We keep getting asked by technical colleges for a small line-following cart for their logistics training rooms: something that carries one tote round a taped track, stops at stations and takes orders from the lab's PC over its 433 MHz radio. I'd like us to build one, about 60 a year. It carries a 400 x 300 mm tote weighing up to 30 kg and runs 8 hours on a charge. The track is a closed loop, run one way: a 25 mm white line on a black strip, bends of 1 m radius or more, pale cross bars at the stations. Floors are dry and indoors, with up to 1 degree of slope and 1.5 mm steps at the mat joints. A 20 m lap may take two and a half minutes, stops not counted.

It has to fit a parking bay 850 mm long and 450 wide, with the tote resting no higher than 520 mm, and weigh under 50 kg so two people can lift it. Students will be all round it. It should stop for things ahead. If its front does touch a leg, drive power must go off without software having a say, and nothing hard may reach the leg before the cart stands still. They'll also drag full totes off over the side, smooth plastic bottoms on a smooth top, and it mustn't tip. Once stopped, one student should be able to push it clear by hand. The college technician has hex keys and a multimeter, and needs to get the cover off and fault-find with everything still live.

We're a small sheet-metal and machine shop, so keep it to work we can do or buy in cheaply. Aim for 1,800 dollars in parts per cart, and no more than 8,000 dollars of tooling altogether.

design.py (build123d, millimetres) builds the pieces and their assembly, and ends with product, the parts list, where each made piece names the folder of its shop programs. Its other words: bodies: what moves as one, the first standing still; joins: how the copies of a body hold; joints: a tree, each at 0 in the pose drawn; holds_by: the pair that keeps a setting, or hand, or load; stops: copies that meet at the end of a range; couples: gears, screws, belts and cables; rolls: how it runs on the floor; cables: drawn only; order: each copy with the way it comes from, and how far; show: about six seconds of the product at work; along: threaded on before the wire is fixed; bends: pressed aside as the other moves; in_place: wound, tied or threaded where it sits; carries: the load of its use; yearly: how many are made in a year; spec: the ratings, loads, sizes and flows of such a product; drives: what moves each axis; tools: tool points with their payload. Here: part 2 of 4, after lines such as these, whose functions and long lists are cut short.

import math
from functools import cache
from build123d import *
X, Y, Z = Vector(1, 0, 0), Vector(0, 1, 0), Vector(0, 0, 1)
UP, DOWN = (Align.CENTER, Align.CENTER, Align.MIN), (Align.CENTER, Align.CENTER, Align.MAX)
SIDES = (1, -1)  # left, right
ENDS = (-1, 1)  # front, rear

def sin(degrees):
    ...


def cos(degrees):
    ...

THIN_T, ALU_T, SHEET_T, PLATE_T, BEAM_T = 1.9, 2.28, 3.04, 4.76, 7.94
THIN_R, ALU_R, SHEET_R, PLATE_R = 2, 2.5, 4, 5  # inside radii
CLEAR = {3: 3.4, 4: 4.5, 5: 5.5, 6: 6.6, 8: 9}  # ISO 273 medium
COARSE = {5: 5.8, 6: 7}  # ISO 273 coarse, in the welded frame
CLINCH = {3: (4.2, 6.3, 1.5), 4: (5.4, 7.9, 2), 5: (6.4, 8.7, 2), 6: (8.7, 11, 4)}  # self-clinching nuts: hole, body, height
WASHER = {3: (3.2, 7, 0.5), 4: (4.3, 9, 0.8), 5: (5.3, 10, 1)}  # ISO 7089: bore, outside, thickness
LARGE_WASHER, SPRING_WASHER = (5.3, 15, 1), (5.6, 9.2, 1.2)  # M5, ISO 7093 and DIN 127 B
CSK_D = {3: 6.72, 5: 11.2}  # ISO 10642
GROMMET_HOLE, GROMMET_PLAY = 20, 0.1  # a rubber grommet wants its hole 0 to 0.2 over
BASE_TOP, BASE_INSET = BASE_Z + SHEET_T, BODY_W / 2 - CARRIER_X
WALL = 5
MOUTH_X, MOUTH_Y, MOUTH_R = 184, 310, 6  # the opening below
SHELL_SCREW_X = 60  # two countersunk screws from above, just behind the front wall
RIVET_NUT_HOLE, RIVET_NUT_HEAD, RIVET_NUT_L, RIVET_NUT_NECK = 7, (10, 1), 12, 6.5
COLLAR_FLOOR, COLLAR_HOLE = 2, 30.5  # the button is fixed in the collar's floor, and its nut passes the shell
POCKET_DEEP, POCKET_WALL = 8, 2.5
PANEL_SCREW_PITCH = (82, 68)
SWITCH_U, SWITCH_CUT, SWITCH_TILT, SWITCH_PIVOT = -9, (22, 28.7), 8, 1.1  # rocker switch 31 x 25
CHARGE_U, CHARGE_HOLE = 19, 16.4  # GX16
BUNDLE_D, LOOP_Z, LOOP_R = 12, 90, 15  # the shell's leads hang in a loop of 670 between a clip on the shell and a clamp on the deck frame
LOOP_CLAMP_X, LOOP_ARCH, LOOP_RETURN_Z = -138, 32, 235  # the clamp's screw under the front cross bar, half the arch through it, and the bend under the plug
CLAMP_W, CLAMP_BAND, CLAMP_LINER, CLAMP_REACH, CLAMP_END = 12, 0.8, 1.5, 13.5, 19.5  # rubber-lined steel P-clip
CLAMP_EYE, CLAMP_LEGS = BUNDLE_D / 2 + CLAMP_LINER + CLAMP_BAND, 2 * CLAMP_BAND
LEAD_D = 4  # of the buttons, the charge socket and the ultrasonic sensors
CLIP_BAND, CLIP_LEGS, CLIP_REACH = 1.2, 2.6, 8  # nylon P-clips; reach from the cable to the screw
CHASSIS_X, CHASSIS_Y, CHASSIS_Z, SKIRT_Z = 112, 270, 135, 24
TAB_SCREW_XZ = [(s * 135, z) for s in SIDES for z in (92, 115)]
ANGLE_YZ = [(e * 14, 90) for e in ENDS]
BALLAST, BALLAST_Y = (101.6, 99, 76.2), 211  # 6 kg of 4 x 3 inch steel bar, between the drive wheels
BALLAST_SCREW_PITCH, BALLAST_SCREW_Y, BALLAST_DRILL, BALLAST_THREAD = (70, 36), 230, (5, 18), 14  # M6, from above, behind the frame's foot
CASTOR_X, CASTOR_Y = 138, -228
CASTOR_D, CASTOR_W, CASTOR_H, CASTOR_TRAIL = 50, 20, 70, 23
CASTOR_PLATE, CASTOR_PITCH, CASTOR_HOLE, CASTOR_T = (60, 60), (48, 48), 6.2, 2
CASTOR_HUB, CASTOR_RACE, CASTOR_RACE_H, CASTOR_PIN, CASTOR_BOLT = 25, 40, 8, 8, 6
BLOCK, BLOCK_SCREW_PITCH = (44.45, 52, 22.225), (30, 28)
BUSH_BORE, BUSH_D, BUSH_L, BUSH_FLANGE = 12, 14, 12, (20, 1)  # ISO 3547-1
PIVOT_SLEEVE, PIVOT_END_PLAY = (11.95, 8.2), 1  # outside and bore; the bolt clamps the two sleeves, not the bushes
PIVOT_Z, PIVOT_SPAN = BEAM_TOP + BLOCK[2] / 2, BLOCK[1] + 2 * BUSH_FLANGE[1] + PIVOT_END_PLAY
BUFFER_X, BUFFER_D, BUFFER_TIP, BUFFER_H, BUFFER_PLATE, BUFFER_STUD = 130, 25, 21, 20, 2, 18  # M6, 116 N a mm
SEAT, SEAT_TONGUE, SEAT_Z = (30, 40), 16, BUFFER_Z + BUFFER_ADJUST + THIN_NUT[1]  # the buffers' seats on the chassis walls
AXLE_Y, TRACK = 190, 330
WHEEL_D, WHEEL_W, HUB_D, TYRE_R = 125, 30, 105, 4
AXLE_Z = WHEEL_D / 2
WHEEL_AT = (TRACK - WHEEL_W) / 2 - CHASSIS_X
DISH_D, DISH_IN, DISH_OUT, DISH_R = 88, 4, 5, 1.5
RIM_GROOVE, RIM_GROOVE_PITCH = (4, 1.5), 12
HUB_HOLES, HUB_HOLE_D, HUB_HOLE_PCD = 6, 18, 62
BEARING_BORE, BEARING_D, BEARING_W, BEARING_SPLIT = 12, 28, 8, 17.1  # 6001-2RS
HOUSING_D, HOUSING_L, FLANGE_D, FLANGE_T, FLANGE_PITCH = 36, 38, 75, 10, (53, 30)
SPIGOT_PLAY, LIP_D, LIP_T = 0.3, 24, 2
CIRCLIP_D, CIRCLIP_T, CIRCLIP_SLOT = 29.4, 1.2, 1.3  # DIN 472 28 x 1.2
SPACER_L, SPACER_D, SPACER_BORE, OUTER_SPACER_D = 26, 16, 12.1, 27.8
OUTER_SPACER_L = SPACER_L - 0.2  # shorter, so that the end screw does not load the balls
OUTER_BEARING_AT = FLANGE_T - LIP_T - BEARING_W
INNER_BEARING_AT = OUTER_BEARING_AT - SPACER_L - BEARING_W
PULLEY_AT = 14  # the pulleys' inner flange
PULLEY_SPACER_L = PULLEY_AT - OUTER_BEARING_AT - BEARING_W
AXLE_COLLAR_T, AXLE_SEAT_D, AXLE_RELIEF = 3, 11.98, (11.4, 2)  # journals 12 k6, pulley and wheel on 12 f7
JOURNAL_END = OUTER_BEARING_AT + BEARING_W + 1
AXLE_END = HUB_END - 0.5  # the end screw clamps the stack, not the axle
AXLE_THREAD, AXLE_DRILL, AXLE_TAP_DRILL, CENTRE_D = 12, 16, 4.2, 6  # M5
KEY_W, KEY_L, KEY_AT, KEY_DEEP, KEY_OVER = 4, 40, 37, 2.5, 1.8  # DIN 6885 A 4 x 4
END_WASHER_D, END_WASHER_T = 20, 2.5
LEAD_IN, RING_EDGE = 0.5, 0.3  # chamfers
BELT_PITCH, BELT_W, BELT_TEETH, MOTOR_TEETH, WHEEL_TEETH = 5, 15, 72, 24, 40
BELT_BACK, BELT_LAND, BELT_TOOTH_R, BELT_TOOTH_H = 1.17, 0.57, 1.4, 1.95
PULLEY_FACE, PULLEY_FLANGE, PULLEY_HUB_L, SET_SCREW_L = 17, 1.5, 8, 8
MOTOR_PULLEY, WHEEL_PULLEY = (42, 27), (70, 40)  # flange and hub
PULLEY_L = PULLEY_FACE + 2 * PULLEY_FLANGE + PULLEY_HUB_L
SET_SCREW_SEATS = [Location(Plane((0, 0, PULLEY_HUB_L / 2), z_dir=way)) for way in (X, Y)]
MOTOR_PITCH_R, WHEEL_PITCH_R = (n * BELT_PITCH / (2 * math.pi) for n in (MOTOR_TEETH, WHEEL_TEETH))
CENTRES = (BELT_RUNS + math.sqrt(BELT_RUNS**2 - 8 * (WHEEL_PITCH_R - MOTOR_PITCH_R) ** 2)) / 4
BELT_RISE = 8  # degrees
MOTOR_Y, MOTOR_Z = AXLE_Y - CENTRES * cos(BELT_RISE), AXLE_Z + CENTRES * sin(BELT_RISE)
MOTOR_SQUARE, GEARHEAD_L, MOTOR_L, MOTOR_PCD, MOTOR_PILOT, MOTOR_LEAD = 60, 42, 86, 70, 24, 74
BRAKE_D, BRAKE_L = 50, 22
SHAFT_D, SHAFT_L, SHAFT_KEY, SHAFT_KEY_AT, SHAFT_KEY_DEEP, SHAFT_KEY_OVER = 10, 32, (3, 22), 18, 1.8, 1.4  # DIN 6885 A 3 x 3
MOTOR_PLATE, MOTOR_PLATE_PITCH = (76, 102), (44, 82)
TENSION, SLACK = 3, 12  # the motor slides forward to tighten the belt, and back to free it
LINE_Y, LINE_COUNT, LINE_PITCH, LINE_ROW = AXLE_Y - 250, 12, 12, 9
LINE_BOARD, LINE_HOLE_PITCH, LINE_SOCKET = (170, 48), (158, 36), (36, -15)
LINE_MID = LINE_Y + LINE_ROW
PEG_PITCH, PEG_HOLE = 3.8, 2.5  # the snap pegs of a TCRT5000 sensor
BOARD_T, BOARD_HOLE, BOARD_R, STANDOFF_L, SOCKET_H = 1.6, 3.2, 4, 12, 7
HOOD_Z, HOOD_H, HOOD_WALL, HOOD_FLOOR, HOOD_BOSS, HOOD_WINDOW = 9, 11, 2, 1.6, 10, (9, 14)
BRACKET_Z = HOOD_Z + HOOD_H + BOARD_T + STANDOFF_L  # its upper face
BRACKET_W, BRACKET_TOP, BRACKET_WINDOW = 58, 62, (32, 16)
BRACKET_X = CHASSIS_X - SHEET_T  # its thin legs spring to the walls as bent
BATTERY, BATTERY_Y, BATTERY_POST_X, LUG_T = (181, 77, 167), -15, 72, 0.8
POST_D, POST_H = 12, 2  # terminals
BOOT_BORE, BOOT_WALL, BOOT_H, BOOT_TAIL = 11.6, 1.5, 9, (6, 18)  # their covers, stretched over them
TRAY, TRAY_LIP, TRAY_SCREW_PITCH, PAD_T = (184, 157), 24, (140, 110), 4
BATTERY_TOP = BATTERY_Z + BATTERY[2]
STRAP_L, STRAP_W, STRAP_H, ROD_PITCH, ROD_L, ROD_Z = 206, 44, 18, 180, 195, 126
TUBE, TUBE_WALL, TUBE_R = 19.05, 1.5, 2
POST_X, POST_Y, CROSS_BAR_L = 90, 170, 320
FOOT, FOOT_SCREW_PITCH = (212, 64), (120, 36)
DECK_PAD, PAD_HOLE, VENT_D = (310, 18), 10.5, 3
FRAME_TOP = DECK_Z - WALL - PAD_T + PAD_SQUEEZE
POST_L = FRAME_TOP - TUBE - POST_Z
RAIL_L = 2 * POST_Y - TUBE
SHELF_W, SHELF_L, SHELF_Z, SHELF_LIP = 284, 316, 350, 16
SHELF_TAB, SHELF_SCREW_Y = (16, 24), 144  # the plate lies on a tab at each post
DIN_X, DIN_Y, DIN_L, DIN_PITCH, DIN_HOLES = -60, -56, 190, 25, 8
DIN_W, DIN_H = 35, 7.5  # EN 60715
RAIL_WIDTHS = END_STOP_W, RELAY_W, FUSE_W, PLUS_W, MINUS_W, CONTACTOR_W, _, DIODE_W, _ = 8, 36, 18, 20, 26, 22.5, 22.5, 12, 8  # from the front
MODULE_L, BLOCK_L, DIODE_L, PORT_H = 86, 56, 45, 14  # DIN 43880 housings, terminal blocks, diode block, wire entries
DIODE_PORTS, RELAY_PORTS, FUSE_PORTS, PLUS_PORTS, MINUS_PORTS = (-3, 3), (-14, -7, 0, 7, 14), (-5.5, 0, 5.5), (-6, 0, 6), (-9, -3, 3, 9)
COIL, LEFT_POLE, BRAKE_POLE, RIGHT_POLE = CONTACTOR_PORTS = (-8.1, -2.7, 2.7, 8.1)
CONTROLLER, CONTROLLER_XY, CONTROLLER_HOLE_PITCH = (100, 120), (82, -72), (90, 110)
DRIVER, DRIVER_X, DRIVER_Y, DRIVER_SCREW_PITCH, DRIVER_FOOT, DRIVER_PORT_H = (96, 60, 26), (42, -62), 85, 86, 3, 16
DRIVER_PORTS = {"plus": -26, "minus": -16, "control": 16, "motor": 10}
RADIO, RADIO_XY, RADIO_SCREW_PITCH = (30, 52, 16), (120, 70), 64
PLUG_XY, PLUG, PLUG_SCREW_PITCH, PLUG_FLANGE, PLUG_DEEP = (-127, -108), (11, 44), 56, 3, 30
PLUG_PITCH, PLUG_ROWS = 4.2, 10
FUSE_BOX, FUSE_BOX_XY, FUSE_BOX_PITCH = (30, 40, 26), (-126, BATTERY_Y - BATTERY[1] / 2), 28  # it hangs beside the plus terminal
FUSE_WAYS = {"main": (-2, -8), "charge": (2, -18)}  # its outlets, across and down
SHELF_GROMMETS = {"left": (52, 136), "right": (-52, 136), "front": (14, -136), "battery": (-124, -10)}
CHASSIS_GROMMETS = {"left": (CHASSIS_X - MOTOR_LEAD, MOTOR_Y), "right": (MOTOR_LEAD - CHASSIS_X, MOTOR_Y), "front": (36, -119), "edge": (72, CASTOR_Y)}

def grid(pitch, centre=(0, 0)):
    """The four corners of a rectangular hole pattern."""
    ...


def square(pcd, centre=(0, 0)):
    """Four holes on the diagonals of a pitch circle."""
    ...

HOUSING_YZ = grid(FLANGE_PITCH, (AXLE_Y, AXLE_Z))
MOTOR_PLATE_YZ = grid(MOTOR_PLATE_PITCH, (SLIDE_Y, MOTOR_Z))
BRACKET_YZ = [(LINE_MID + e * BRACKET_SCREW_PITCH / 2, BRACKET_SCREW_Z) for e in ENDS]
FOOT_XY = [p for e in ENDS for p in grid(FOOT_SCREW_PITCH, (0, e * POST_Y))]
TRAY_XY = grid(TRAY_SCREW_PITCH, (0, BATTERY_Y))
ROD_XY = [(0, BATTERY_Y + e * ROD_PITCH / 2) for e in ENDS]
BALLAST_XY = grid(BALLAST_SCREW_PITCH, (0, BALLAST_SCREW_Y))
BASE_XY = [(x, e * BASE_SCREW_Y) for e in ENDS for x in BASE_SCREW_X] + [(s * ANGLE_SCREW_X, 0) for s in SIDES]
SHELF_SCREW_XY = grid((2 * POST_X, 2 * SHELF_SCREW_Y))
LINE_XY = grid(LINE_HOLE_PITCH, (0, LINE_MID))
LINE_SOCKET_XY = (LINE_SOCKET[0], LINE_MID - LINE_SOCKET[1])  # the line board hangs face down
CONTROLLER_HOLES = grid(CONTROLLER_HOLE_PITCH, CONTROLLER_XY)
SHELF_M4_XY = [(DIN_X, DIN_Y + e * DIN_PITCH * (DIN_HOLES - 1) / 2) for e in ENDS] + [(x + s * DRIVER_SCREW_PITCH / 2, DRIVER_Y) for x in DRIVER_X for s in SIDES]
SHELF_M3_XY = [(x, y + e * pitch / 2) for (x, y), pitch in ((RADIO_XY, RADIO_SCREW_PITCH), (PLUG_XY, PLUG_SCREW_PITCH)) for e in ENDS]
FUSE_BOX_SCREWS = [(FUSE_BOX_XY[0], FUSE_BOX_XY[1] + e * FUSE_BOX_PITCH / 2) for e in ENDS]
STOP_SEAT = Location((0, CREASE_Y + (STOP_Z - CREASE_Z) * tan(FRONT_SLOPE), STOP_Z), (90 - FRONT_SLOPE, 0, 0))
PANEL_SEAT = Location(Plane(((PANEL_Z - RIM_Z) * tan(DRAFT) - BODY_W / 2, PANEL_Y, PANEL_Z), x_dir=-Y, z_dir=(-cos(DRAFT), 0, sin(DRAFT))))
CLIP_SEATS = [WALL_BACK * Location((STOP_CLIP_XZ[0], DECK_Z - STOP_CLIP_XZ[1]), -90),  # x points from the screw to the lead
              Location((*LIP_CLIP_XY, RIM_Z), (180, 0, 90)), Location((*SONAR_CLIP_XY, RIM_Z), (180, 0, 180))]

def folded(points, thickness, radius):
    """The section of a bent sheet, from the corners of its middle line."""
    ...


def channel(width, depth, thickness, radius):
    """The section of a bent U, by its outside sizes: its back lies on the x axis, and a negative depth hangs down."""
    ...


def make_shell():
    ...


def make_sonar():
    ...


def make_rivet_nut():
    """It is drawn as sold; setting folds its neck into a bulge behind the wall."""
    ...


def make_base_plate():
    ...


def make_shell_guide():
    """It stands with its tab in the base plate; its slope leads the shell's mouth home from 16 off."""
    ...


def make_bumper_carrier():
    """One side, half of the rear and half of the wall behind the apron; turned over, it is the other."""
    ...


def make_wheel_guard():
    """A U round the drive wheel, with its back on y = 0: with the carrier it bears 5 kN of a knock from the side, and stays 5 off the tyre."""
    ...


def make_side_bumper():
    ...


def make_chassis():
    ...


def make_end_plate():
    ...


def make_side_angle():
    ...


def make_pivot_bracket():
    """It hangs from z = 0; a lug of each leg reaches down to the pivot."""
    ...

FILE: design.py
def make_pivot_block():
    with BuildPart() as block:
        Box(*BLOCK)
        with Locations(*[Location((0, e * BLOCK[1] / 2, 0), (-e * 90, 0, 0)) for e in ENDS]):
            CounterSinkHole(BUSH_D / 2, BUSH_D / 2 + LEAD_IN, counter_sink_angle=90)
        with Locations(*grid(BLOCK_SCREW_PITCH)):
            Hole(CLEAR[6] / 2)
    return block.part


def make_pivot_bush():
    """The back of its flange lies on z = 0."""
    with BuildPart() as bush:
        Cylinder(BUSH_FLANGE[0] / 2, BUSH_FLANGE[1], align=UP)
        Cylinder(BUSH_D / 2, BUSH_L - BUSH_FLANGE[1], align=DOWN)
        chamfer(bush.edges().sort_by(Axis.Z)[0], RING_EDGE)
        Hole(BUSH_BORE / 2)
    return bush.part


def make_pivot_sleeve():
    return ring(*PIVOT_SLEEVE, PIVOT_SPAN / 2, RING_EDGE)


def make_ballast():
    """It hangs from z = 0."""
    with BuildPart() as ballast:
        Box(*BALLAST, align=DOWN)
        with Locations(*[(x, y - BALLAST_Y) for x, y in BALLAST_XY]):
            Hole(BALLAST_DRILL[0] / 2, BALLAST_DRILL[1])
            Hole(6 / 2, BALLAST_THREAD)  # M6
    return ballast.part


def make_buffer_seat():
    """It stands out along x from the chassis wall, with its tongue in a slot."""
    with BuildPart() as seat:
        with BuildSketch() as flat:
            Rectangle(*SEAT, align=(Align.MIN, Align.CENTER))
            fillet(flat.vertices().group_by(Axis.X)[-1], MOUTH_R)
            Rectangle(SHEET_T, SEAT_TONGUE, align=(Align.MAX, Align.CENTER))
        extrude(amount=PLATE_T)
        with Locations((BUFFER_X - CHASSIS_X, 0)):
            Hole(CLEAR[6] / 2)
    return seat.part


def make_buffer_stud():
    with BuildPart() as stud:
        Cylinder(6 / 2, BUFFER_STUD, align=UP)  # M6
        chamfer(stud.edges().sort_by(Axis.Z)[-1], 0.6)
        Cylinder(BUFFER_D / 2 - 1, BUFFER_PLATE, align=DOWN)
    return stud.part


def make_buffer_rubber():
    """It is drawn at its free height, into the beam that it presses on."""
    with BuildPart() as rubber:
        Cone(BUFFER_TIP / 2, BUFFER_D / 2, BUFFER_H, align=DOWN)
        fillet(rubber.edges().sort_by(Axis.Z)[0], 1.5)
        Cylinder(BUFFER_D / 2 - 1, BUFFER_PLATE, align=DOWN, mode=Mode.SUBTRACT)
    return rubber.part


def make_castor_plate():
    with BuildPart() as plate:
        with BuildSketch():
            RectangleRounded(*CASTOR_PLATE, 5)
            with Locations(*grid(CASTOR_PITCH)):
                Circle(CASTOR_HOLE / 2, mode=Mode.SUBTRACT)
        extrude(amount=-CASTOR_T)
        with Locations((0, 0, -CASTOR_T)):
            Cone(18.4, 14.4, 3.6, align=DOWN)  # upper ball race
            Cylinder(CASTOR_PIN / 2, CASTOR_RACE_H + CASTOR_T + 0.2, align=DOWN)  # king pin
        with Locations((0, 0, -CASTOR_RACE_H - 2 * CASTOR_T - 0.2)):
            Cone(3.6, 5.8, 1.8, align=DOWN)
    return plate.part


def make_castor_fork():
    """The wheel trails toward -x."""
    top, axle = -CASTOR_T - CASTOR_RACE_H, CASTOR_D / 2 - CASTOR_H
    with BuildPart() as fork:
        extrude(Plane.YZ * Pos(0, top) * channel(CASTOR_HUB + 2 * CASTOR_T, -CASTOR_H, CASTOR_T, 1.5 * CASTOR_T), amount=CASTOR_D, both=True)
        with BuildSketch(Plane.XZ):
            with Locations((-CASTOR_TRAIL, axle)):
                Circle(1.3 * CASTOR_BOLT)
            with Locations((0, top - CASTOR_RACE_H / 2)):
                Rectangle(CASTOR_RACE, CASTOR_RACE_H)
            make_hull()
        extrude(amount=CASTOR_D, both=True, mode=Mode.INTERSECT)
        with Locations((0, 0, top)):
            Cone(CASTOR_RACE / 2, 18.4, CASTOR_RACE_H / 2, align=UP)  # lower ball race
            Hole(CASTOR_PIN / 2 + 0.1, 3 * CASTOR_RACE_H)
        with BuildSketch(Plane.XZ):  # axle bolt with head and nut
            with Locations((-CASTOR_TRAIL, axle)):
                RegularPolygon(0.8 * CASTOR_BOLT, 6, major_radius=False)
        extrude(amount=CASTOR_HUB / 2 + CASTOR_T + 0.65 * CASTOR_BOLT, both=True)
        with Locations((-CASTOR_TRAIL, 0, axle)):
            Box(20, CASTOR_HUB, 20, mode=Mode.SUBTRACT)
            Cylinder(CASTOR_BOLT / 2, CASTOR_HUB + 2 * CASTOR_T + 1.6 * CASTOR_BOLT, rotation=(90, 0, 0))
    return fork.part


def make_castor_wheel():
    axle = Location((-CASTOR_TRAIL, 0, CASTOR_D / 2 - CASTOR_H), (90, 0, 0))
    with BuildPart() as wheel:
        with Locations(axle):
            Cylinder(CASTOR_D / 2, CASTOR_W)
        fillet(wheel.edges().filter_by(GeomType.CIRCLE), 3.2)
        with Locations(*[axle * Pos(0, 0, s * CASTOR_W / 2) for s in SIDES]):
            Cylinder(16.5, 12, mode=Mode.SUBTRACT)
        with Locations(axle):
            Cylinder(7.4, CASTOR_HUB - 0.4)
            Hole(CASTOR_BOLT / 2 + 0.1)
    return wheel.part


# ---------------------------------------------------------------- Drive


def make_bearing_housing():
    with BuildPart() as housing:
        Cylinder(HOUSING_D / 2, HOUSING_L, align=DOWN)
        Cylinder(FLANGE_D / 2, FLANGE_T, align=UP)
        Hole(LIP_D / 2)
        with Locations((0, 0, FLANGE_T - LIP_T)):
            Cylinder(BEARING_D / 2, 2 * HOUSING_L, align=DOWN, mode=Mode.SUBTRACT)
        rims = housing.edges().filter_by(GeomType.CIRCLE)
        chamfer(rims.group_by(Axis.Z)[0] + rims.group_by(SortBy.RADIUS)[-1], LEAD_IN)
        with Locations((0, 0, INNER_BEARING_AT)):
            Cylinder(CIRCLIP_D / 2, CIRCLIP_SLOT, align=DOWN, mode=Mode.SUBTRACT)
        with Locations(*grid(FLANGE_PITCH)):
            Hole(6 / 2)  # M6
    return housing.part


def make_axle():
    with BuildPart() as axle:
        with Locations((0, 0, INNER_BEARING_AT)):
            Cylinder(SPACER_D / 2, AXLE_COLLAR_T, align=DOWN)
            Cylinder(AXLE_RELIEF[0] / 2, AXLE_RELIEF[1], align=UP)
        with Locations((0, 0, JOURNAL_END)):
            Cylinder(BEARING_BORE / 2, JOURNAL_END - INNER_BEARING_AT - AXLE_RELIEF[1], align=DOWN)
            Cylinder(AXLE_SEAT_D / 2, AXLE_END - JOURNAL_END, align=UP)
        chamfer(axle.edges().sort_by(Axis.Z)[0], LEAD_IN)
        chamfer(axle.edges().sort_by(Axis.Z)[-1], LEAD_IN)
        with BuildSketch(Plane.YZ.offset(BEARING_BORE / 2 - KEY_DEEP)):
            with Locations((0, KEY_AT)):
                SlotOverall(KEY_L, KEY_W, rotation=90)
        extrude(amount=KEY_W, mode=Mode.SUBTRACT)
        with Locations((0, 0, AXLE_END)):
            CounterSinkHole(AXLE_TAP_DRILL / 2, CENTRE_D / 2, AXLE_DRILL, 60)
            Hole(5 / 2, AXLE_THREAD)  # M5
    return axle.part


def ring(outside, bore, length, edge):
    with BuildPart() as part:
        Cylinder(outside / 2, length, align=UP)
        chamfer(part.edges().filter_by(GeomType.CIRCLE), edge)
        Hole(bore / 2)
    return part.part


def make_inner_spacer():
    return ring(SPACER_D, SPACER_BORE, SPACER_L, RING_EDGE)


def make_outer_spacer():
    return ring(OUTER_SPACER_D, LIP_D, OUTER_SPACER_L, RING_EDGE)


def make_pulley_spacer():
    return ring(SPACER_D, SPACER_BORE, PULLEY_SPACER_L, RING_EDGE)


def make_end_washer():
    return ring(END_WASHER_D, CLEAR[5], END_WASHER_T, RING_EDGE)


def wheel_rim():
    """The hub as the tyre meets it."""
    width, deep = RIM_GROOVE
    with BuildPart() as rim:
        with BuildSketch(Plane.XZ):
            Rectangle(HUB_D / 2, WHEEL_W, align=Align.MIN)
            with Locations((HUB_D / 2, WHEEL_W / 2)), GridLocations(0, RIM_GROOVE_PITCH, 1, 2):
                Rectangle(2 * deep, width, mode=Mode.SUBTRACT)
        revolve(axis=Axis.Z)
    return rim.part


def make_wheel_hub():
    with BuildPart() as hub:
        add(wheel_rim())
        Cylinder(DISH_D / 2, DISH_IN, align=UP, mode=Mode.SUBTRACT)
        with Locations((0, 0, WHEEL_W)):
            Cylinder(DISH_D / 2, DISH_OUT, align=DOWN, mode=Mode.SUBTRACT)
        fillet(hub.edges().filter_by(GeomType.CIRCLE).filter_by(lambda e: abs(e.radius - DISH_D / 2) < 0.01).filter_by_position(Axis.Z, 1, WHEEL_W - 1), DISH_R)
        Hole(BEARING_BORE / 2)
        chamfer(hub.edges().filter_by(GeomType.CIRCLE).filter_by(lambda e: abs(e.radius - BEARING_BORE / 2) < 0.01), LEAD_IN)
        Box(BEARING_BORE / 2 + KEY_OVER, KEY_W, WHEEL_W, align=(Align.MIN, Align.CENTER, Align.MIN), mode=Mode.SUBTRACT)
        with PolarLocations(HUB_HOLE_PCD / 2, HUB_HOLES):
            Hole(HUB_HOLE_D / 2)
    return hub.part


def make_tyre():
    with BuildPart() as tyre:
        Cylinder(WHEEL_D / 2, WHEEL_W, align=UP)
        fillet(tyre.edges().filter_by(GeomType.CIRCLE), TYRE_R)
        add(wheel_rim(), mode=Mode.SUBTRACT)
    return tyre.part


def make_motor_plate():
    with BuildPart() as plate:
        with BuildSketch():
            RectangleRounded(*MOTOR_PLATE, MOUTH_R)
            Circle((MOTOR_PILOT + SPIGOT_PLAY) / 2, mode=Mode.SUBTRACT)
            with Locations(*square(MOTOR_PCD)):
                Circle(CLEAR[5] / 2, mode=Mode.SUBTRACT)
            with Locations(*grid(MOTOR_PLATE_PITCH)):
                SlotCenterToCenter(TENSION + SLACK, CLEAR[5], mode=Mode.SUBTRACT)
        extrude(amount=PLATE_T)
    return plate.part


def make_gearmotor():
    """Gearhead, motor with its Hall sensors, and spring-applied brake; the leads leave along x."""
    with BuildPart() as motor:
        with BuildSketch():
            RectangleRounded(MOTOR_SQUARE, MOTOR_SQUARE, 5)
        extrude(amount=-GEARHEAD_L - 8)
        with BuildSketch(Plane.XY.offset(-GEARHEAD_L)):  # the joint between gearhead and motor flange
            Rectangle(2 * MOTOR_SQUARE, 2 * MOTOR_SQUARE)
            RectangleRounded(MOTOR_SQUARE - 2, MOTOR_SQUARE - 2, 4, mode=Mode.SUBTRACT)
        extrude(amount=-1, mode=Mode.SUBTRACT)
        Cylinder(MOTOR_SQUARE / 2 - 2, MOTOR_L, align=DOWN)
        Cylinder(BRAKE_D / 2, MOTOR_L + BRAKE_L, align=DOWN)
        fillet(motor.edges().sort_by(Axis.Z)[0], 3)
        Cylinder(MOTOR_PILOT / 2, 3, align=UP)
        chamfer(motor.edges().sort_by(Axis.Z)[-1], LEAD_IN)
        with BuildSketch(Plane.YZ):
            with Locations((0, -MOTOR_LEAD)):
                Circle(7)
        extrude(amount=MOTOR_SQUARE / 2)
        with Locations((0, 0, -20)):
            Cylinder(SHAFT_D / 2 + 0.03, 30, align=UP, mode=Mode.SUBTRACT)
        with Locations(*square(MOTOR_PCD)):
            Hole(5 / 2, 10)  # M5
    return motor.part


def make_gearmotor_shaft():
    with BuildPart() as shaft:
        with Locations((0, 0, SHAFT_L)):
            Cylinder(SHAFT_D / 2, SHAFT_L + 19.9, align=DOWN)
        chamfer(shaft.edges().sort_by(Axis.Z)[-1], LEAD_IN)
        with BuildSketch(Plane.YZ.offset(SHAFT_D / 2 - SHAFT_KEY_DEEP)):
            with Locations((0, SHAFT_KEY_AT)):
                SlotOverall(SHAFT_KEY[1], SHAFT_KEY[0], rotation=90)
        extrude(amount=SHAFT_D, mode=Mode.SUBTRACT)
    return shaft.part


def pulley(teeth, flange, hub, bore, key, key_over):
    """A flanged HTD 5M pulley; the hub's end lies on z = 0, one set screw points along x over the keyway, the other along y."""
    pitch_r = teeth * BELT_PITCH / (2 * math.pi)
    with BuildPart() as part:
        with BuildSketch(Plane.XY.offset(PULLEY_HUB_L + PULLEY_FLANGE)):
            Circle(pitch_r - BELT_LAND)
            with PolarLocations(pitch_r - BELT_LAND, teeth):
                SlotOverall(4.3, 3.2, mode=Mode.SUBTRACT)
        extrude(amount=PULLEY_FACE)
        with Locations((0, 0, PULLEY_HUB_L), (0, 0, PULLEY_L - PULLEY_FLANGE)):
            Cylinder(flange / 2, PULLEY_FLANGE, align=UP)
        Cylinder(hub / 2, PULLEY_HUB_L, align=UP)
        Hole(bore / 2)
        Box(bore / 2 + key_over, key, PULLEY_L, align=(Align.MIN, Align.CENTER, Align.MIN), mode=Mode.SUBTRACT)
        with Locations(*SET_SCREW_SEATS):
            Cylinder(5 / 2, hub, align=UP, mode=Mode.SUBTRACT)  # M5
    return part.part


def make_motor_pulley():
    return pulley(MOTOR_TEETH, *MOTOR_PULLEY, SHAFT_D, SHAFT_KEY[0], SHAFT_KEY_OVER)


def make_wheel_pulley():
    return pulley(WHEEL_TEETH, *WHEEL_PULLEY, BEARING_BORE, KEY_W, KEY_OVER)


def on_belt(along, out):
    """The point so far along the upper half of the pitch line from the far side of the wheel pulley, and so far outside it."""
    lean = math.asin((WHEEL_PITCH_R - MOTOR_PITCH_R) / CENTRES)
    wrap, run = WHEEL_PITCH_R * (math.pi / 2 + lean), CENTRES * math.cos(lean)
    if along <= wrap:
        turn = along / WHEEL_PITCH_R
        return Vector(CENTRES + (WHEEL_PITCH_R + out) * math.cos(turn), (WHEEL_PITCH_R + out) * math.sin(turn))
    if along <= wrap + run:
        return on_belt(wrap, out) - Vector(math.cos(lean), math.sin(lean)) * (along - wrap)
    turn = math.pi / 2 + lean + (along - wrap - run) / MOTOR_PITCH_R
    return Vector(math.cos(turn), math.sin(turn)) * (MOTOR_PITCH_R + out)


def make_belt():
    """The motor pulley turns about the origin, the wheel pulley about x = CENTRES."""
    lean = math.asin((WHEEL_PITCH_R - MOTOR_PITCH_R) / CENTRES)
    wrap, run, half = WHEEL_PITCH_R * (math.pi / 2 + lean), CENTRES * math.cos(lean), BELT_TEETH * BELT_PITCH / 2
    teeth = [on_belt(k * BELT_PITCH, BELT_TOOTH_R - BELT_LAND - BELT_TOOTH_H) for k in range(BELT_TEETH // 2 + 1)]
    with BuildPart() as belt:
        with BuildSketch():
            for out, mode in ((BELT_BACK, Mode.ADD), (-BELT_LAND, Mode.SUBTRACT)):
                with BuildLine():
                    ThreePointArc(*[on_belt(s, out) for s in (0, wrap / 2, wrap)])
                    Line(on_belt(wrap, out), on_belt(wrap + run, out))
                    ThreePointArc(on_belt(wrap + run, out), on_belt((wrap + run + half) / 2, out), (-MOTOR_PITCH_R - out, 0))
                    mirror(about=Plane.XZ)
                make_face(mode=mode)
            with Locations(*teeth, *[(p.X, -p.Y) for p in teeth[1:-1]]):
                Circle(BELT_TOOTH_R)
        extrude(amount=BELT_W / 2, both=True)
    return belt.part


def make_bearing_outer():
    return ring(BEARING_D, BEARING_SPLIT + 0.1, BEARING_W, 0.3)


def make_bearing_inner():
    with BuildPart() as inner:
        Cylinder(BEARING_SPLIT / 2, BEARING_W, align=UP)
        Hole(BEARING_BORE / 2)
    return inner.part


def make_circlip():
    with BuildPart() as clip:
        with BuildSketch():
            Circle(CIRCLIP_D / 2)
            with Locations((0, -0.6)):
                Circle(CIRCLIP_D / 2 - 2.3, mode=Mode.SUBTRACT)
            with Locations((-4.7, -11.2), (4.7, -11.2)):  # lugs for the pliers
                Circle(2.4)
                Circle(1, mode=Mode.SUBTRACT)
            Rectangle(5.4, CIRCLIP_D, align=(Align.CENTER, Align.MAX), mode=Mode.SUBTRACT)
        extrude(amount=-CIRCLIP_T)
    return clip.part


@cache
def make_key(width, length):
    """It lies along z on the floor of a keyway that opens toward x."""
    with BuildPart() as key:
        with BuildSketch(Plane.YZ):
            SlotOverall(length, width, rotation=90)
        extrude(amount=width)
    return key.part


# ---------------------------------------------------------------- Line sensor


def board(size, hole_pitch):
    with BuildPart() as part:
        with BuildSketch():
            RectangleRounded(*size, BOARD_R)
            with Locations(*grid(hole_pitch)):
                Circle(BOARD_HOLE / 2, mode=Mode.SUBTRACT)
        extrude(amount=BOARD_T)
    return part.part


def make_line_board():
    with BuildPart() as line_board:
        add(board(LINE_BOARD, LINE_HOLE_PITCH))
        with Locations((0, LINE_ROW)), GridLocations(LINE_PITCH, 0, LINE_COUNT, 1), GridLocations(PEG_PITCH, 0, 2, 1):
            Hole(PEG_HOLE / 2)
    return line_board.part


def make_sensor_hood():
    with BuildPart() as hood:
        with BuildSketch():
            RectangleRounded(*LINE_BOARD, BOARD_R)
        extrude(amount=HOOD_H)
        chamfer(hood.edges().group_by(Axis.Z)[0], LEAD_IN)
        with BuildSketch(Plane.XY.offset(HOOD_FLOOR)):
            Rectangle(*[size - 2 * HOOD_WALL for size in LINE_BOARD])
            with Locations(*grid(LINE_HOLE_PITCH)):
                RectangleRounded(HOOD_BOSS, HOOD_BOSS, HOOD_WALL, mode=Mode.SUBTRACT)
        extrude(amount=HOOD_H, mode=Mode.SUBTRACT)
        with BuildSketch():
            with Locations((0, -LINE_ROW)), GridLocations(LINE_PITCH, 0, LINE_COUNT, 1):
                RectangleRounded(*HOOD_WINDOW, 1.5)
        extrude(amount=HOOD_FLOOR, mode=Mode.SUBTRACT)
        with Locations(*[Location((x, y, 0), (180, 0, 0)) for x, y in grid(LINE_HOLE_PITCH)]):
            CounterSinkHole(CLEAR[3] / 2, CSK_D[3] / 2, counter_sink_angle=90)
    return hood.part


def make_sensor_bracket():
    back = BRACKET_Z - THIN_T
    with BuildPart() as bracket:
        extrude(Plane.XZ.offset(-LINE_MID) * Pos(0, back) * channel(2 * BRACKET_X, BRACKET_TOP - back, THIN_T, THIN_R), amount=BRACKET_W / 2, both=True)
        fillet(bracket.edges().filter_by(Axis.X).group_by(Axis.Z)[-1], MOUTH_R)
        with BuildSketch(Plane.YZ):
            with Locations(*BRACKET_YZ):
                Circle(CLINCH[4][0] / 2)
        extrude(amount=CHASSIS_X, both=True, mode=Mode.SUBTRACT)
        with BuildSketch(Plane.XY.offset(back)):
            with Locations(*LINE_XY):
                Circle(CLINCH[3][0] / 2)
            with Locations(LINE_SOCKET_XY):
                RectangleRounded(*BRACKET_WINDOW, BOARD_R)
        extrude(amount=THIN_T, mode=Mode.SUBTRACT)
    return bracket.part


# ---------------------------------------------------------------- Batteries


def make_battery_tray():
    relief = SHEET_R + 2
    with BuildPart() as tray:
        for plane, across, along in ((Plane.XZ, *TRAY), (Plane.YZ, *TRAY[::-1])):
            extrude(plane * channel(across + 2 * SHEET_T, TRAY_LIP, SHEET_T, SHEET_R), amount=along / 2 - relief, both=True)
        fillet(tray.edges().group_by(Axis.Z)[-1].filter_by(lambda e: e.length < 2 * SHEET_T), BOARD_R)
        with Locations(*grid(TRAY_SCREW_PITCH)):
            Hole(CLEAR[5] / 2)
    return tray.part


def make_battery_pad():
    with BuildPart() as pad:
        with BuildSketch():
            RectangleRounded(*[size - 2 * SHEET_R for size in TRAY], MOUTH_R)
            with Locations(*grid(TRAY_SCREW_PITCH)):
                Circle(6, mode=Mode.SUBTRACT)  # round the screw heads
        extrude(amount=PAD_T)
    return pad.part


def make_battery_strap():
    with BuildPart() as strap:
        extrude(Plane.XZ * channel(STRAP_W, STRAP_H, SHEET_T, SHEET_R), amount=STRAP_L / 2, both=True)
        fillet(strap.edges().filter_by(Axis.X).group_by(Axis.Z)[-1], BOARD_R)
        with GridLocations(0, ROD_PITCH, 1, 2):
            Hole(CLEAR[6] / 2)
    return strap.part


def make_battery():
    length, width, height = BATTERY
    with BuildPart() as battery:
        with BuildSketch():
            RectangleRounded(length - 2, width - 2, 4)
        extrude(amount=height - 20)
        with BuildSketch(Plane.XY.offset(height - 20)):  # lid
            RectangleRounded(length, width, 5)
        extrude(amount=20)
        with Locations((0, 0, height)), GridLocations(2 * BATTERY_POST_X, 0, 2, 1):
            Cylinder(POST_D / 2, POST_H, align=UP)
            Hole(5 / 2, 8)  # M5
    return battery.part


def make_ring_terminal():
    with BuildPart() as terminal:
        with BuildSketch():
            Circle(4.75)
            Rectangle(8, 3.4, align=(Align.MIN, Align.CENTER))
            Circle(2.65, mode=Mode.SUBTRACT)
        extrude(amount=LUG_T)
        with BuildSketch(Plane.YZ.offset(7.3)):
            with Locations((0, 2)):
                Circle(2.45)
                Circle(1.55, mode=Mode.SUBTRACT)
        extrude(amount=10.5)
    return terminal.part


def make_terminal_boot():
    """A soft cap that is pushed over terminal, screw and lug; it stands on the battery's lid, with its tail toward x."""
    width, reach = BOOT_TAIL
    with BuildPart() as boot:
        Cylinder(BOOT_BORE / 2 + BOOT_WALL, BOOT_H, align=UP)
        Box(reach + BOOT_WALL, width + 2 * BOOT_WALL, BOOT_H, align=(Align.MIN, Align.CENTER, Align.MIN))
        fillet(boot.edges().group_by(Axis.Z)[-1], BOOT_WALL)
        Cylinder(BOOT_BORE / 2, BOOT_H - BOOT_WALL, align=UP, mode=Mode.SUBTRACT)
        Box(2 * reach, width, BOOT_H - BOOT_WALL, align=(Align.MIN, Align.CENTER, Align.MIN), mode=Mode.SUBTRACT)
    return boot.part


# ---------------------------------------------------------------- Deck frame


def tube(length):
    with BuildPart() as part:
        with BuildSketch():
            RectangleRounded(TUBE, TUBE, TUBE_R)
            RectangleRounded(TUBE - 2 * TUBE_WALL, TUBE - 2 * TUBE_WALL, TUBE_R - TUBE_WALL, mode=Mode.SUBTRACT)
        extrude(amount=length)
    return part.part


def vented_tube(length):
    with BuildPart() as part:
        add(tube(length))
        with Locations(Location((TUBE / 2, 0, length / 2), (0, 90, 0))):
            Hole(VENT_D / 2, TUBE / 2)  # vent for welding
    return part.part


def make_post():
    return vented_tube(POST_L)


def make_deck_rail():
    return vented_tube(RAIL_L)

def make_cross_bar():
    with BuildPart() as bar:
        add(tube(CROSS_BAR_L))
        with Locations(*[Location((-TUBE / 2, 0, CROSS_BAR_L / 2 + s * SHELL_SCREW_X), (0, -90, 0)) for s in SIDES]):
            Hole(RIVET_NUT_HOLE / 2, TUBE / 2)  # the front bar takes the rivet nuts
        with Locations(Location((TUBE / 2, 0, CROSS_BAR_L / 2 + LOOP_CLAMP_X), (0, 90, 0))):
            Hole(RIVET_NUT_HOLE / 2, TUBE / 2)  # and one from below, for the loop clamp
    return bar.part


def make_shelf_tab():
    """Its top lies on z = 0, and its foot at the post on y = 0."""
    with BuildPart() as tab:
        with BuildSketch() as flat:
            Rectangle(*SHELF_TAB, align=(Align.CENTER, Align.MAX))
            fillet(flat.vertices().group_by(Axis.Y)[0], BOARD_R)
        extrude(amount=-PLATE_T)
        with Locations((0, SHELF_SCREW_Y - RAIL_L / 2)):
            Hole(5 / 2)  # M5
    return tab.part


def make_tube_plug():
    """Its ribs are drawn as the tube squeezes them."""
    bore = TUBE - 2 * TUBE_WALL
    with BuildPart() as plug:
        with BuildSketch():
            RectangleRounded(TUBE, TUBE, TUBE_R)
        extrude(amount=3)
        fillet(plug.edges().group_by(Axis.Z)[-1], 1.2)
        Box(bore - 2.4, bore - 2.4, 11, align=DOWN)
        with BuildSketch(*[Plane.XY.offset(-2.4 * k) for k in range(1, 5)]):
            RectangleRounded(bore, bore, TUBE_R - TUBE_WALL)
        extrude(amount=0.9)
        Box(bore - 4.8, bore - 4.8, 11, align=DOWN, mode=Mode.SUBTRACT)
    return plug.part


def make_frame_foot():
    with BuildPart() as foot:
        with BuildSketch():
            RectangleRounded(*FOOT, MOUTH_R)
            with Locations(*grid(FOOT_SCREW_PITCH)):
                Circle(COARSE[6] / 2, mode=Mode.SUBTRACT)
        extrude(amount=PLATE_T)
    return foot.part


def make_deck_pad():
    with BuildPart() as pad:
        with BuildSketch():
            RectangleRounded(*DECK_PAD, BOARD_R)
            with GridLocations(2 * SHELL_SCREW_X, 0, 2, 1):
                Circle(PAD_HOLE / 2, mode=Mode.SUBTRACT)  # round the rivet nuts
        extrude(amount=PAD_T)
    return pad.part


# ---------------------------------------------------------------- Electronics


def make_electronics_plate():
    with BuildPart() as plate:
        extrude(Plane.YZ * Pos(0, -ALU_T) * channel(SHELF_L, SHELF_LIP, ALU_T, ALU_R), amount=SHELF_W / 2, both=True)
        fillet(plate.edges().filter_by(Axis.Y).group_by(Axis.Z)[-1], MOUTH_R)
        with BuildSketch():
            with Locations(*SHELF_SCREW_XY):
                Circle(COARSE[5] / 2)
            with Locations(*SHELF_M4_XY):
                Circle(CLINCH[4][0] / 2)
            with Locations(*SHELF_M3_XY, *CONTROLLER_HOLES):
                Circle(CLINCH[3][0] / 2)
            with Locations(*FUSE_BOX_SCREWS):
                Circle(CLEAR[3] / 2)
            with Locations(*SHELF_GROMMETS.values()):
                Circle((GROMMET_HOLE + GROMMET_PLAY) / 2)
            with Locations(PLUG_XY):
                RectangleRounded(PLUG[0] + 0.6, PLUG[1] + 0.6, 1)
        extrude(amount=-ALU_T, mode=Mode.SUBTRACT)
    return plate.part


def make_controller():
    return board(CONTROLLER, CONTROLLER_HOLE_PITCH)


def make_din_rail():
    with BuildPart() as rail:
        extrude(Plane.XZ * folded([(-DIN_W / 2, DIN_H - 0.5), (-13, DIN_H - 0.5), (-13, 0.5), (13, 0.5), (13, DIN_H - 0.5), (DIN_W / 2, DIN_H - 0.5)], 1, 0.8), amount=DIN_L / 2, both=True)
        with GridLocations(0, DIN_PITCH, 1, DIN_HOLES):
            Hole(CLEAR[4] / 2)
    return rail.part


def din_device(length, width, shoulder, height, ports):
    """A housing that clips on the rail, whose top is z = 0; wires enter at both ends, under the terminal screws."""
    with BuildPart() as device:
        with BuildSketch(Plane.XZ):
            with Locations((0, -5)):
                Rectangle(length, shoulder + 5, align=(Align.CENTER, Align.MIN))
                Rectangle(min(45, length), height + 5, align=(Align.CENTER, Align.MIN))
            slot, hook = DIN_W / 2 + 0.05, DIN_W / 2 - 0.6
            Polygon((slot, 0), (-slot, 0), (-slot, -1), (-hook, -1), (-slot - 1, -5), (slot + 1, -5), (hook, -1), (slot, -1), align=None, mode=Mode.SUBTRACT)
        extrude(amount=width / 2 - 0.1, both=True)
        for y in ports:
            for s in SIDES:
                with Locations(Location((s * length / 2, y, PORT_H), (0, s * 90, 0))):
                    Hole(2.6, 5)
                with Locations((s * (length / 2 - 7), y, max(shoulder, height * (length < MODULE_L)))):
                    Hole(2.4, 4)
    return device.part


def make_safety_relay():
    return din_device(MODULE_L, RELAY_W, 40, 58, RELAY_PORTS)


def make_fuse_holder():
    return din_device(MODULE_L, FUSE_W, 38, 56, FUSE_PORTS)


def make_contactor():
    return din_device(MODULE_L, CONTACTOR_W, 42, 58, CONTACTOR_PORTS)


def make_plus_block():
    return din_device(BLOCK_L, PLUS_W, 28, 36, PLUS_PORTS)


def make_minus_block():
    return din_device(BLOCK_L, MINUS_W, 28, 36, MINUS_PORTS)


def make_diode_block():
    return din_device(DIODE_L, DIODE_W, 28, 36, DIODE_PORTS)


def make_end_stop():
    return din_device(45, END_STOP_W, 28, 28, ())


def make_fuse_box():
    """It hangs from z = 0; the feed enters from below, the outlets face y, and the fuses are pulled toward -x."""
    width, length, height = FUSE_BOX
    with BuildPart() as box:
        with BuildSketch():
            RectangleRounded(width, length, 3)
        extrude(amount=-height)
        with GridLocations(0, FUSE_BOX_PITCH, 1, 2):
            Hole(3 / 2, 7)  # M3 inserts
        with Locations((0, 0, -height)):
            Hole(2.6, 5)
        for x, z in FUSE_WAYS.values():
            with Locations((-width / 2, 0, z)):
                Box(8, 19, 5)  # ISO 8820-3 blade fuse
            with Locations(Location((x, length / 2, z), (90, 0, 0))):
                Hole(2, 3.5)
    return box.part


def make_motor_driver():
    length, width, height = DRIVER
    with BuildPart() as driver:
        with BuildSketch():
            RectangleRounded(length, width, 3)
            with GridLocations(DRIVER_SCREW_PITCH, 0, 2, 1):
                Circle(CLEAR[4] / 2, mode=Mode.SUBTRACT)
        extrude(amount=DRIVER_FOOT)
        Box(length - 22, width - 20, height, align=UP)
        with Locations((0, 0, height)), GridLocations(6, 0, 11, 1):
            Box(3, width, 4, align=DOWN, mode=Mode.SUBTRACT)  # cooling ribs
        Box(length - 28, width, DRIVER_PORT_H + 5, align=UP)  # plug-in terminals on both long sides
        for name, x in DRIVER_PORTS.items():
            e = 1 if name == "motor" else -1
            with Locations(Location((x, e * width / 2, DRIVER_PORT_H), (-e * 90, 0, 0))):
                Hole(3.4, 5)
    return driver.part


def make_radio():
    width, length, height = RADIO
    with BuildPart() as radio:
        with BuildSketch():
            RectangleRounded(width, RADIO_SCREW_PITCH + 10, 3)
            with GridLocations(0, RADIO_SCREW_PITCH, 1, 2):
                Circle(CLEAR[3] / 2, mode=Mode.SUBTRACT)
        extrude(amount=PLUG_FLANGE)
        Box(width, length, height, align=UP)
        with Locations((0, length / 2 - 8, height)):
            Cylinder(4, 48, align=UP)  # stub aerial
        fillet(radio.edges().sort_by(Axis.Z)[-1], 3)
    return radio.part


def make_shell_socket():
    with BuildPart() as socket:
        with BuildSketch():
            RectangleRounded(PLUG[0] + 6, PLUG_SCREW_PITCH + 9, 3)
            with GridLocations(0, PLUG_SCREW_PITCH, 1, 2):
                Circle(CLEAR[3] / 2, mode=Mode.SUBTRACT)
        extrude(amount=PLUG_FLANGE)
        with BuildSketch():
            RectangleRounded(*PLUG, 1)
        extrude(amount=-PLUG_DEEP / 2)
        with Locations((0, 0, PLUG_FLANGE)), GridLocations(PLUG_PITCH, PLUG_PITCH, 2, PLUG_ROWS):
            Box(3.4, 3.4, 3, align=DOWN, mode=Mode.SUBTRACT)
    return socket.part


def make_shell_plug():
    with BuildPart() as plug:
        with BuildSketch(Plane.XY.offset(-PLUG_DEEP / 2)):
            RectangleRounded(*PLUG, 1)
        extrude(amount=-PLUG_DEEP / 2)
        with Locations((0, 0, -PLUG_DEEP)), GridLocations(PLUG_PITCH, PLUG_PITCH, 2, PLUG_ROWS):
            Box(3.4, 3.4, 3, align=UP, mode=Mode.SUBTRACT)
    return plug.part


# ---------------------------------------------------------------- Standard small parts


def hex_socket(d, top, deep):
    with BuildPart() as recess:
        with BuildSketch(Plane.XY.offset(top)):
            RegularPolygon(d / 2, 6, major_radius=False)
        extrude(amount=-deep)
    return recess.part


@cache
def make_cap_screw(d, length):
    head, key = {6: (10, 5), 8: (13, 6)}[d]
    with BuildPart() as screw:
        Cylinder(head / 2, d, align=UP)
        Cylinder(d / 2, length, align=DOWN)
        chamfer([screw.edges().sort_by(Axis.Z)[k] for k in (0, -1)], d / 10)
        add(hex_socket(key, d, 0.55 * d), mode=Mode.SUBTRACT)
    return screw.part


@cache
def make_button_screw(d, length):
    head, key = {3: (5.7, 2), 4: (7.6, 2.5), 5: (9.5, 3), 6: (10.5, 4), 8: (14, 5)}[d]
    high = 0.55 * d
    with BuildPart() as screw:
        with BuildSketch(Plane.XZ):
            with BuildLine():
                crown, rim = (0.62 * key, high), (head / 2, 0.15 * high)
                Polyline(rim, (head / 2, 0), (d / 2, 0), (d / 2, 0.1 * d - length), (0.4 * d, -length), (0, -length), (0, high), crown)
                RadiusArc(crown, rim, d)
            make_face()
        revolve(axis=Axis.Z)
        add(hex_socket(key, high, 0.6 * high), mode=Mode.SUBTRACT)
    return screw.part


@cache
def make_countersunk_screw(d, length):
    key, deep = {3: (2, 1.3), 5: (3, 2.3)}[d]
    with BuildPart() as screw:
        Cone(d / 2, CSK_D[d] / 2, (CSK_D[d] - d) / 2, align=DOWN)
        Cylinder(d / 2, length, align=DOWN)
        add(hex_socket(key, 0, deep), mode=Mode.SUBTRACT)
    return screw.part


@cache
def make_tapping_screw(length):
    with BuildPart() as screw:
        Cylinder(3.3, 2.9, align=UP)
        fillet(screw.edges().sort_by(Axis.Z)[-1], 1.2)
        with Locations((0, 0, 2.9)), PolarLocations(0, 2, angular_range=180):
            Box(3.8, 0.8, 1.8, align=DOWN, mode=Mode.SUBTRACT)  # cross recess
        Cylinder(1.75, length - 2.8, align=DOWN)
        with Locations((0, 0, -length)):
            Cone(0.35, 1.75, 2.8, align=UP)
    return screw.part


@cache
def make_set_screw(d, length):
    with BuildPart() as screw:
        Cylinder(d / 2, length, align=DOWN)
        chamfer(screw.edges().sort_by(Axis.Z)[0], 0.6)
        add(hex_socket(d / 2, 0, 3.9), mode=Mode.SUBTRACT)
    return screw.part


def make_tie_rod():
    with BuildPart() as rod:
        Cylinder(3, ROD_L, align=DOWN)
    return rod.part


@cache
def make_nut(d, flats, height, insert=0):
    with BuildPart() as nut:
        with BuildSketch():
            RegularPolygon(flats / 2, 6, major_radius=False)
        extrude(amount=height)
        if insert:
            Cylinder(0.47 * flats, insert, align=UP)
        Hole(d / 2)
    return nut.part


@cache
def make_washer(bore, outside, thickness):
    with BuildPart() as washer:
        Cylinder(outside / 2, thickness, align=UP)
        Hole(bore / 2)
    return washer.part


@cache
def make_spring_washer():
    """It is drawn pressed flat."""
    _, outside, thickness = SPRING_WASHER
    with BuildPart() as washer:
        add(make_washer(*SPRING_WASHER))
        with Locations(Location((outside / 2, 0, thickness / 2), (30, 0, 0))):
            Box(outside / 2, 0.3, 4 * thickness, mode=Mode.SUBTRACT)
    return washer.part


@cache
def make_clinch_nut(d):
    shank, body, height = CLINCH[d]
    with BuildPart() as nut:
        Cylinder(body / 2, height, align=UP)
        Cylinder(shank / 2, 0.9, align=DOWN)
        Hole(d / 2)
    return nut.part


@cache
def make_standoff():
    with BuildPart() as standoff:
        Cylinder(CLINCH[3][0] / 2, STANDOFF_L, align=UP)
        Hole(3 / 2)
    return standoff.part


@cache
def make_grommet():
    with BuildPart() as grommet:
        with Locations((0, 0, 1), (0, 0, -ALU_T - 1)):
            Cylinder(12.5, 2)
        fillet(grommet.edges().filter_by(GeomType.CIRCLE), 0.8)
        Cylinder(GROMMET_HOLE / 2, ALU_T, align=DOWN)
        Hole(7.5)
    return grommet.part


@cache
def make_snap_grommet():
    barrel, catch = GROMMET_HOLE / 2 - 0.05, SHEET_T + 0.1
    with BuildPart() as grommet:
        with BuildSketch(Plane.XZ):
            Polygon((8.6, 1.5), (11.5, 1.5), (11.5, 0), (barrel, 0), (barrel, -catch), (barrel + 0.5, -catch), (barrel - 0.5, -10), (8.6, -10), align=None)
        revolve(axis=Axis.Z)
        fillet(grommet.edges().group_by(Axis.Z)[-1], 1)
        with Locations((0, 0, -1)), PolarLocations(0, 2, angular_range=180):
            Box(2 * GROMMET_HOLE, 1.5, 10, align=DOWN, mode=Mode.SUBTRACT)  # slits between the fingers
    return grommet.part


@cache
def make_cable_clip(d):
    """A P-clip: the cable runs along y, and the screw stands toward x."""
    r, screw = d / 2 + CLIP_BAND, d / 2 + CLIP_REACH
    with BuildPart() as clip:
        with BuildSketch(Plane.XZ):
            with Locations((0, r)):
                Circle(r)
            Rectangle(screw + 5, CLIP_LEGS, align=(Align.MIN, Align.MIN))
            with Locations((0, r)):
                Circle(d / 2, mode=Mode.SUBTRACT)
        extrude(amount=5, both=True)
        with Locations((screw, 0)):
            Hole(2.2)
    return clip.part


def make_loop_clamp():
    """A steel P-clip, drawn shut: the bundle runs along y, and the screw stands toward x."""
    with BuildPart() as band:
        with BuildSketch(Plane.XZ):
            with Locations((0, CLAMP_EYE)):
                Circle(CLAMP_EYE)
            Rectangle(CLAMP_END, CLAMP_LEGS, align=(Align.MIN, Align.MIN))
            with Locations((0, CLAMP_EYE)):
                Circle(CLAMP_EYE - CLAMP_BAND, mode=Mode.SUBTRACT)
        extrude(amount=CLAMP_W / 2, both=True)
        fillet(band.edges().filter_by(Axis.Z).group_by(Axis.X)[-1], 0.4 * CLAMP_W)
        with Locations((CLAMP_REACH, 0)):
            Hole(WASHER[5][0] / 2)
    return band.part


def make_loop_clamp_liner():
    with BuildPart() as liner:
        with BuildSketch(Plane.XZ):
            with Locations((0, CLAMP_EYE)):
                Circle(CLAMP_EYE - CLAMP_BAND)
                Circle(BUNDLE_D / 2, mode=Mode.SUBTRACT)
        extrude(amount=CLAMP_W / 2 + 1.2, both=True)
    return liner.part


# ---------------------------------------------------------------- Places


def facing(point, way):
    """A place whose z points the given way."""
    return Location(Plane(point, z_dir=way))


def on_axle(side, out, turn=90 - BELT_RISE):
    """On the wheel's axis, so far outside the chassis wall; x is turned up from +y."""
    return Location(Plane((side * (CHASSIS_X + out), AXLE_Y, AXLE_Z), x_dir=(0, cos(turn), sin(turn)), z_dir=X * side))


def on_motor(side, out, turn=90 - BELT_RISE):
    return Pos(0, MOTOR_Y - AXLE_Y, MOTOR_Z - AXLE_Z) * on_axle(side, out, turn)


def on_wall(side, points, out, way=1):
    return [facing((side * (CHASSIS_X + out), y, z), X * side * way) for y, z in points]


def level(points, z, way=1):
    return [facing((x, y, z), Z * way) for x, y in points]


def on_rail(y):
    return Pos(DIN_X, y, SHELF_Z + DIN_H)


def set_screws(pulley_at, key_top, shaft_d):
    """One bears on the key, the other on the shaft."""
    return [pulley_at * seat * Pos(0, 0, tip + SET_SCREW_L) for seat, tip in zip(SET_SCREW_SEATS, (key_top, shaft_d / 2))]


def clip_at(seat, d):
    """A P-clip inside the shell, under the screw that comes in at the seat."""
    return seat * Pos(d / 2 + CLIP_REACH, 0, -WALL) * Rot(0, 180, 0)


FLIP = Rot(180, 0, 0)
STOP_AT = STOP_SEAT * Pos(0, 0, COLLAR_FLOOR)
SWITCH_AT = PANEL_SEAT * Pos(SWITCH_U, 0, -POCKET_DEEP) * Rot(0, 0, 90)
ROCKER_AT = SWITCH_AT * Pos(0, 0, SWITCH_PIVOT)
CHARGE_AT = PANEL_SEAT * Pos(CHARGE_U, 0, -POCKET_DEEP - POCKET_WALL)
BATTERY_ROWS = [BATTERY_Y + e * BATTERY[1] / 2 for e in ENDS]
POST_TOP = BATTERY_TOP + POST_H
LUGS = [Location((s * BATTERY_POST_X, y, POST_TOP), (0, 0, 90 - s * 90)) for y in BATTERY_ROWS for s in SIDES]  # front -, front +, rear +, rear -
WHEEL_PULLEYS = [on_axle(s, PULLEY_AT + PULLEY_L) * FLIP for s in SIDES]
MOTOR_PULLEYS = [on_motor(s, PULLEY_AT - PULLEY_HUB_L) for s in SIDES]
WHEEL_SET_SCREWS = [place for at in WHEEL_PULLEYS for place in set_screws(at, BEARING_BORE / 2 - KEY_DEEP + KEY_W, AXLE_SEAT_D)]
MOTOR_SET_SCREWS = [place for at in MOTOR_PULLEYS for place in set_screws(at, SHAFT_D / 2 - SHAFT_KEY_DEEP + SHAFT_KEY[0], SHAFT_D)]
CASTOR_FORKS = [Location((s * CASTOR_X, CASTOR_Y, CASTOR_H), (0, 0, -90)) for s in SIDES]
FUSE_BOX_AT = Pos(*FUSE_BOX_XY, SHELF_Z - ALU_T)
PANEL_SCREWS = [PANEL_SEAT * Pos(u, v) for u, v in grid(PANEL_SCREW_PITCH)]  # the first and the last also hold a clip
PANEL_NUTS = [seat * Pos(0, 0, -WALL - CLIP_LEGS * (k in (0, 3))) * FLIP for k, seat in enumerate(PANEL_SCREWS)]
CLIP_NUTS = [seat * Pos(0, 0, -WALL - CLIP_LEGS) * FLIP for seat in CLIP_SEATS]
BUNDLE_CLIP, SONAR_CLIP = clip_at(PANEL_SCREWS[0], BUNDLE_D), clip_at(CLIP_SEATS[2], 2 * LEAD_D)
LEAD_CLIPS = STOP_CLIP, LIP_CLIP = [clip_at(seat, LEAD_D) for seat in CLIP_SEATS[:2]]
BUTTON_CLIP = clip_at(PANEL_SCREWS[3] * Rot(0, 0, 90), 2 * LEAD_D)
CLAMP_NUT_AT = Pos(LOOP_CLAMP_X, -POST_Y, FRAME_TOP - TUBE) * FLIP
CLAMP_AT = CLAMP_NUT_AT * Pos(-CLAMP_REACH, 0, RIVET_NUT_HEAD[1])
PIVOT = Vector(0, CASTOR_Y, PIVOT_Z)
CASTOR_AXLES = [(s * CASTOR_X, CASTOR_Y + CASTOR_TRAIL, CASTOR_D / 2) for s in SIDES]
STRAP_TOP = BATTERY_TOP + SHEET_T

if __name__ == "__main__":
    shell, base_plate, chassis, carrier = make_shell(), make_base_plate(), make_chassis(), make_bumper_carrier()
    side_bumper, end_plate, side_angle, sonar, rivet_nut = make_side_bumper(), make_end_plate(), make_side_angle(), make_sonar(), make_rivet_nut()
    castor_plate, castor_fork, castor_wheel, bush, sleeve = make_castor_plate(), make_castor_fork(), make_castor_wheel(), make_pivot_bush(), make_pivot_sleeve()
    guide, shelf_tab, boot, contactor = make_shell_guide(), make_shelf_tab(), make_terminal_boot(), make_contactor()
    guard, buffer_seat, buffer_stud, buffer_rubber = make_wheel_guard(), make_buffer_seat(), make_buffer_stud(), make_buffer_rubber()
    housing, axle, outer_ring, inner_ring, circlip = make_bearing_housing(), make_axle(), make_bearing_outer(), make_bearing_inner(), make_circlip()
    inner_spacer, outer_spacer, pulley_spacer, end_washer = make_inner_spacer(), make_outer_spacer(), make_pulley_spacer(), make_end_washer()
    hub, tyre, motor_plate, gearmotor, shaft = make_wheel_hub(), make_tyre(), make_motor_plate(), make_gearmotor(), make_gearmotor_shaft()
    motor_pulley, wheel_pulley, belt = make_motor_pulley(), make_wheel_pulley(), make_belt()
    battery, lug, tie_rod, driver, end_stop = make_battery(), make_ring_terminal(), make_tie_rod(), make_motor_driver(), make_end_stop()
    post, cross_bar, deck_rail, frame_foot, deck_pad, tube_plug = make_post(), make_cross_bar(), make_deck_rail(), make_frame_foot(), make_deck_pad(), make_tube_plug()
    assembly = Compound(children=[
        Location() * chassis,  # Chassis-1
        Pos(0, CASTOR_Y, CHASSIS_Z - SHEET_T) * make_pivot_bracket(),  # Pivot bracket-1
        *[Location((s * CHASSIS_X, CASTOR_Y, SEAT_Z), (0, 0, 90 - s * 90)) * buffer_seat for s in SIDES],  # Buffer seat
        *[place * make_clinch_nut(5) for s in SIDES for place in on_wall(s, MOTOR_PLATE_YZ, -SHEET_T, -1)],  # Motor plate nut
        *[facing((x, e * (CHASSIS_Y - SHEET_T), z), -Y * e) * make_clinch_nut(5) for e in ENDS for x, z in TAB_SCREW_XZ],  # Tab nut
        *[place * make_clinch_nut(6) for place in level(FOOT_XY + ROD_XY, CHASSIS_Z - SHEET_T, -1)],  # Frame nut
        *[place * make_clinch_nut(5) for place in level(TRAY_XY, CHASSIS_Z - SHEET_T, -1)],  # Tray nut
        *[place * make_snap_grommet() for place in level(CHASSIS_GROMMETS.values(), CHASSIS_Z)],  # Chassis grommet
        *[Rot(0, 0, 90 - e * 90) * end_plate for e in ENDS],  # End plate
        *[Rot(0, 0, 90 - s * 90) * side_angle for s in SIDES],  # Side angle
        *[place * make_clinch_nut(5) for s in SIDES for place in on_wall(s, ANGLE_YZ, -SHEET_T, -1)],  # Angle nut
        *[place * make_button_screw(5, 10) for s in SIDES for place in on_wall(s, ANGLE_YZ, SHEET_T)],  # Angle screw
        *[place * make_clinch_nut(5) for place in level(BASE_XY, BASE_TOP + SHEET_T)],  # Base nut
        *[facing((x, e * (CHASSIS_Y + SHEET_T), z), Y * e) * make_button_screw(5, 10) for e in ENDS for x, z in TAB_SCREW_XZ],  # End plate screw
        Pos(0, BALLAST_Y, CHASSIS_Z - SHEET_T) * make_ballast(),  # Ballast-1
        *[place * make_cap_screw(6, 12) for place in level(BALLAST_XY, CHASSIS_Z)],  # Ballast screw

        *[on_axle(s, 0, 0) * housing for s in SIDES],  # Bearing housing
        *[on_axle(s, out) * outer_ring for s in SIDES for out in (OUTER_BEARING_AT, INNER_BEARING_AT)],  # Bearing outer ring
        *[on_axle(s, out) * inner_ring for s in SIDES for out in (OUTER_BEARING_AT, INNER_BEARING_AT)],  # Bearing inner ring
        *[on_axle(s, INNER_BEARING_AT + BEARING_W) * outer_spacer for s in SIDES],  # Outer spacer
        *[on_axle(s, INNER_BEARING_AT + BEARING_W) * inner_spacer for s in SIDES],  # Inner spacer
        *[on_axle(s, INNER_BEARING_AT) * circlip for s in SIDES],  # Circlip
        *[on_axle(s, 0) * axle for s in SIDES],  # Axle
        *[place * make_button_screw(6, 12) for s in SIDES for place in on_wall(s, HOUSING_YZ, -SHEET_T, -1)],  # Housing screw
        *[on_axle(s, PULLEY_AT - PULLEY_SPACER_L) * pulley_spacer for s in SIDES],  # Pulley spacer
        *[on_axle(s, KEY_AT) * Pos(BEARING_BORE / 2 - KEY_DEEP, 0, 0) * make_key(KEY_W, KEY_L) for s in SIDES],  # Axle key
        *[place * wheel_pulley for place in WHEEL_PULLEYS],  # Wheel pulley
        *[place * make_set_screw(5, SET_SCREW_L) for place in WHEEL_SET_SCREWS],  # Wheel set screw
        *[on_axle(s, WHEEL_AT) * hub for s in SIDES],  # Wheel hub
        *[on_axle(s, WHEEL_AT) * tyre for s in SIDES],  # Tyre
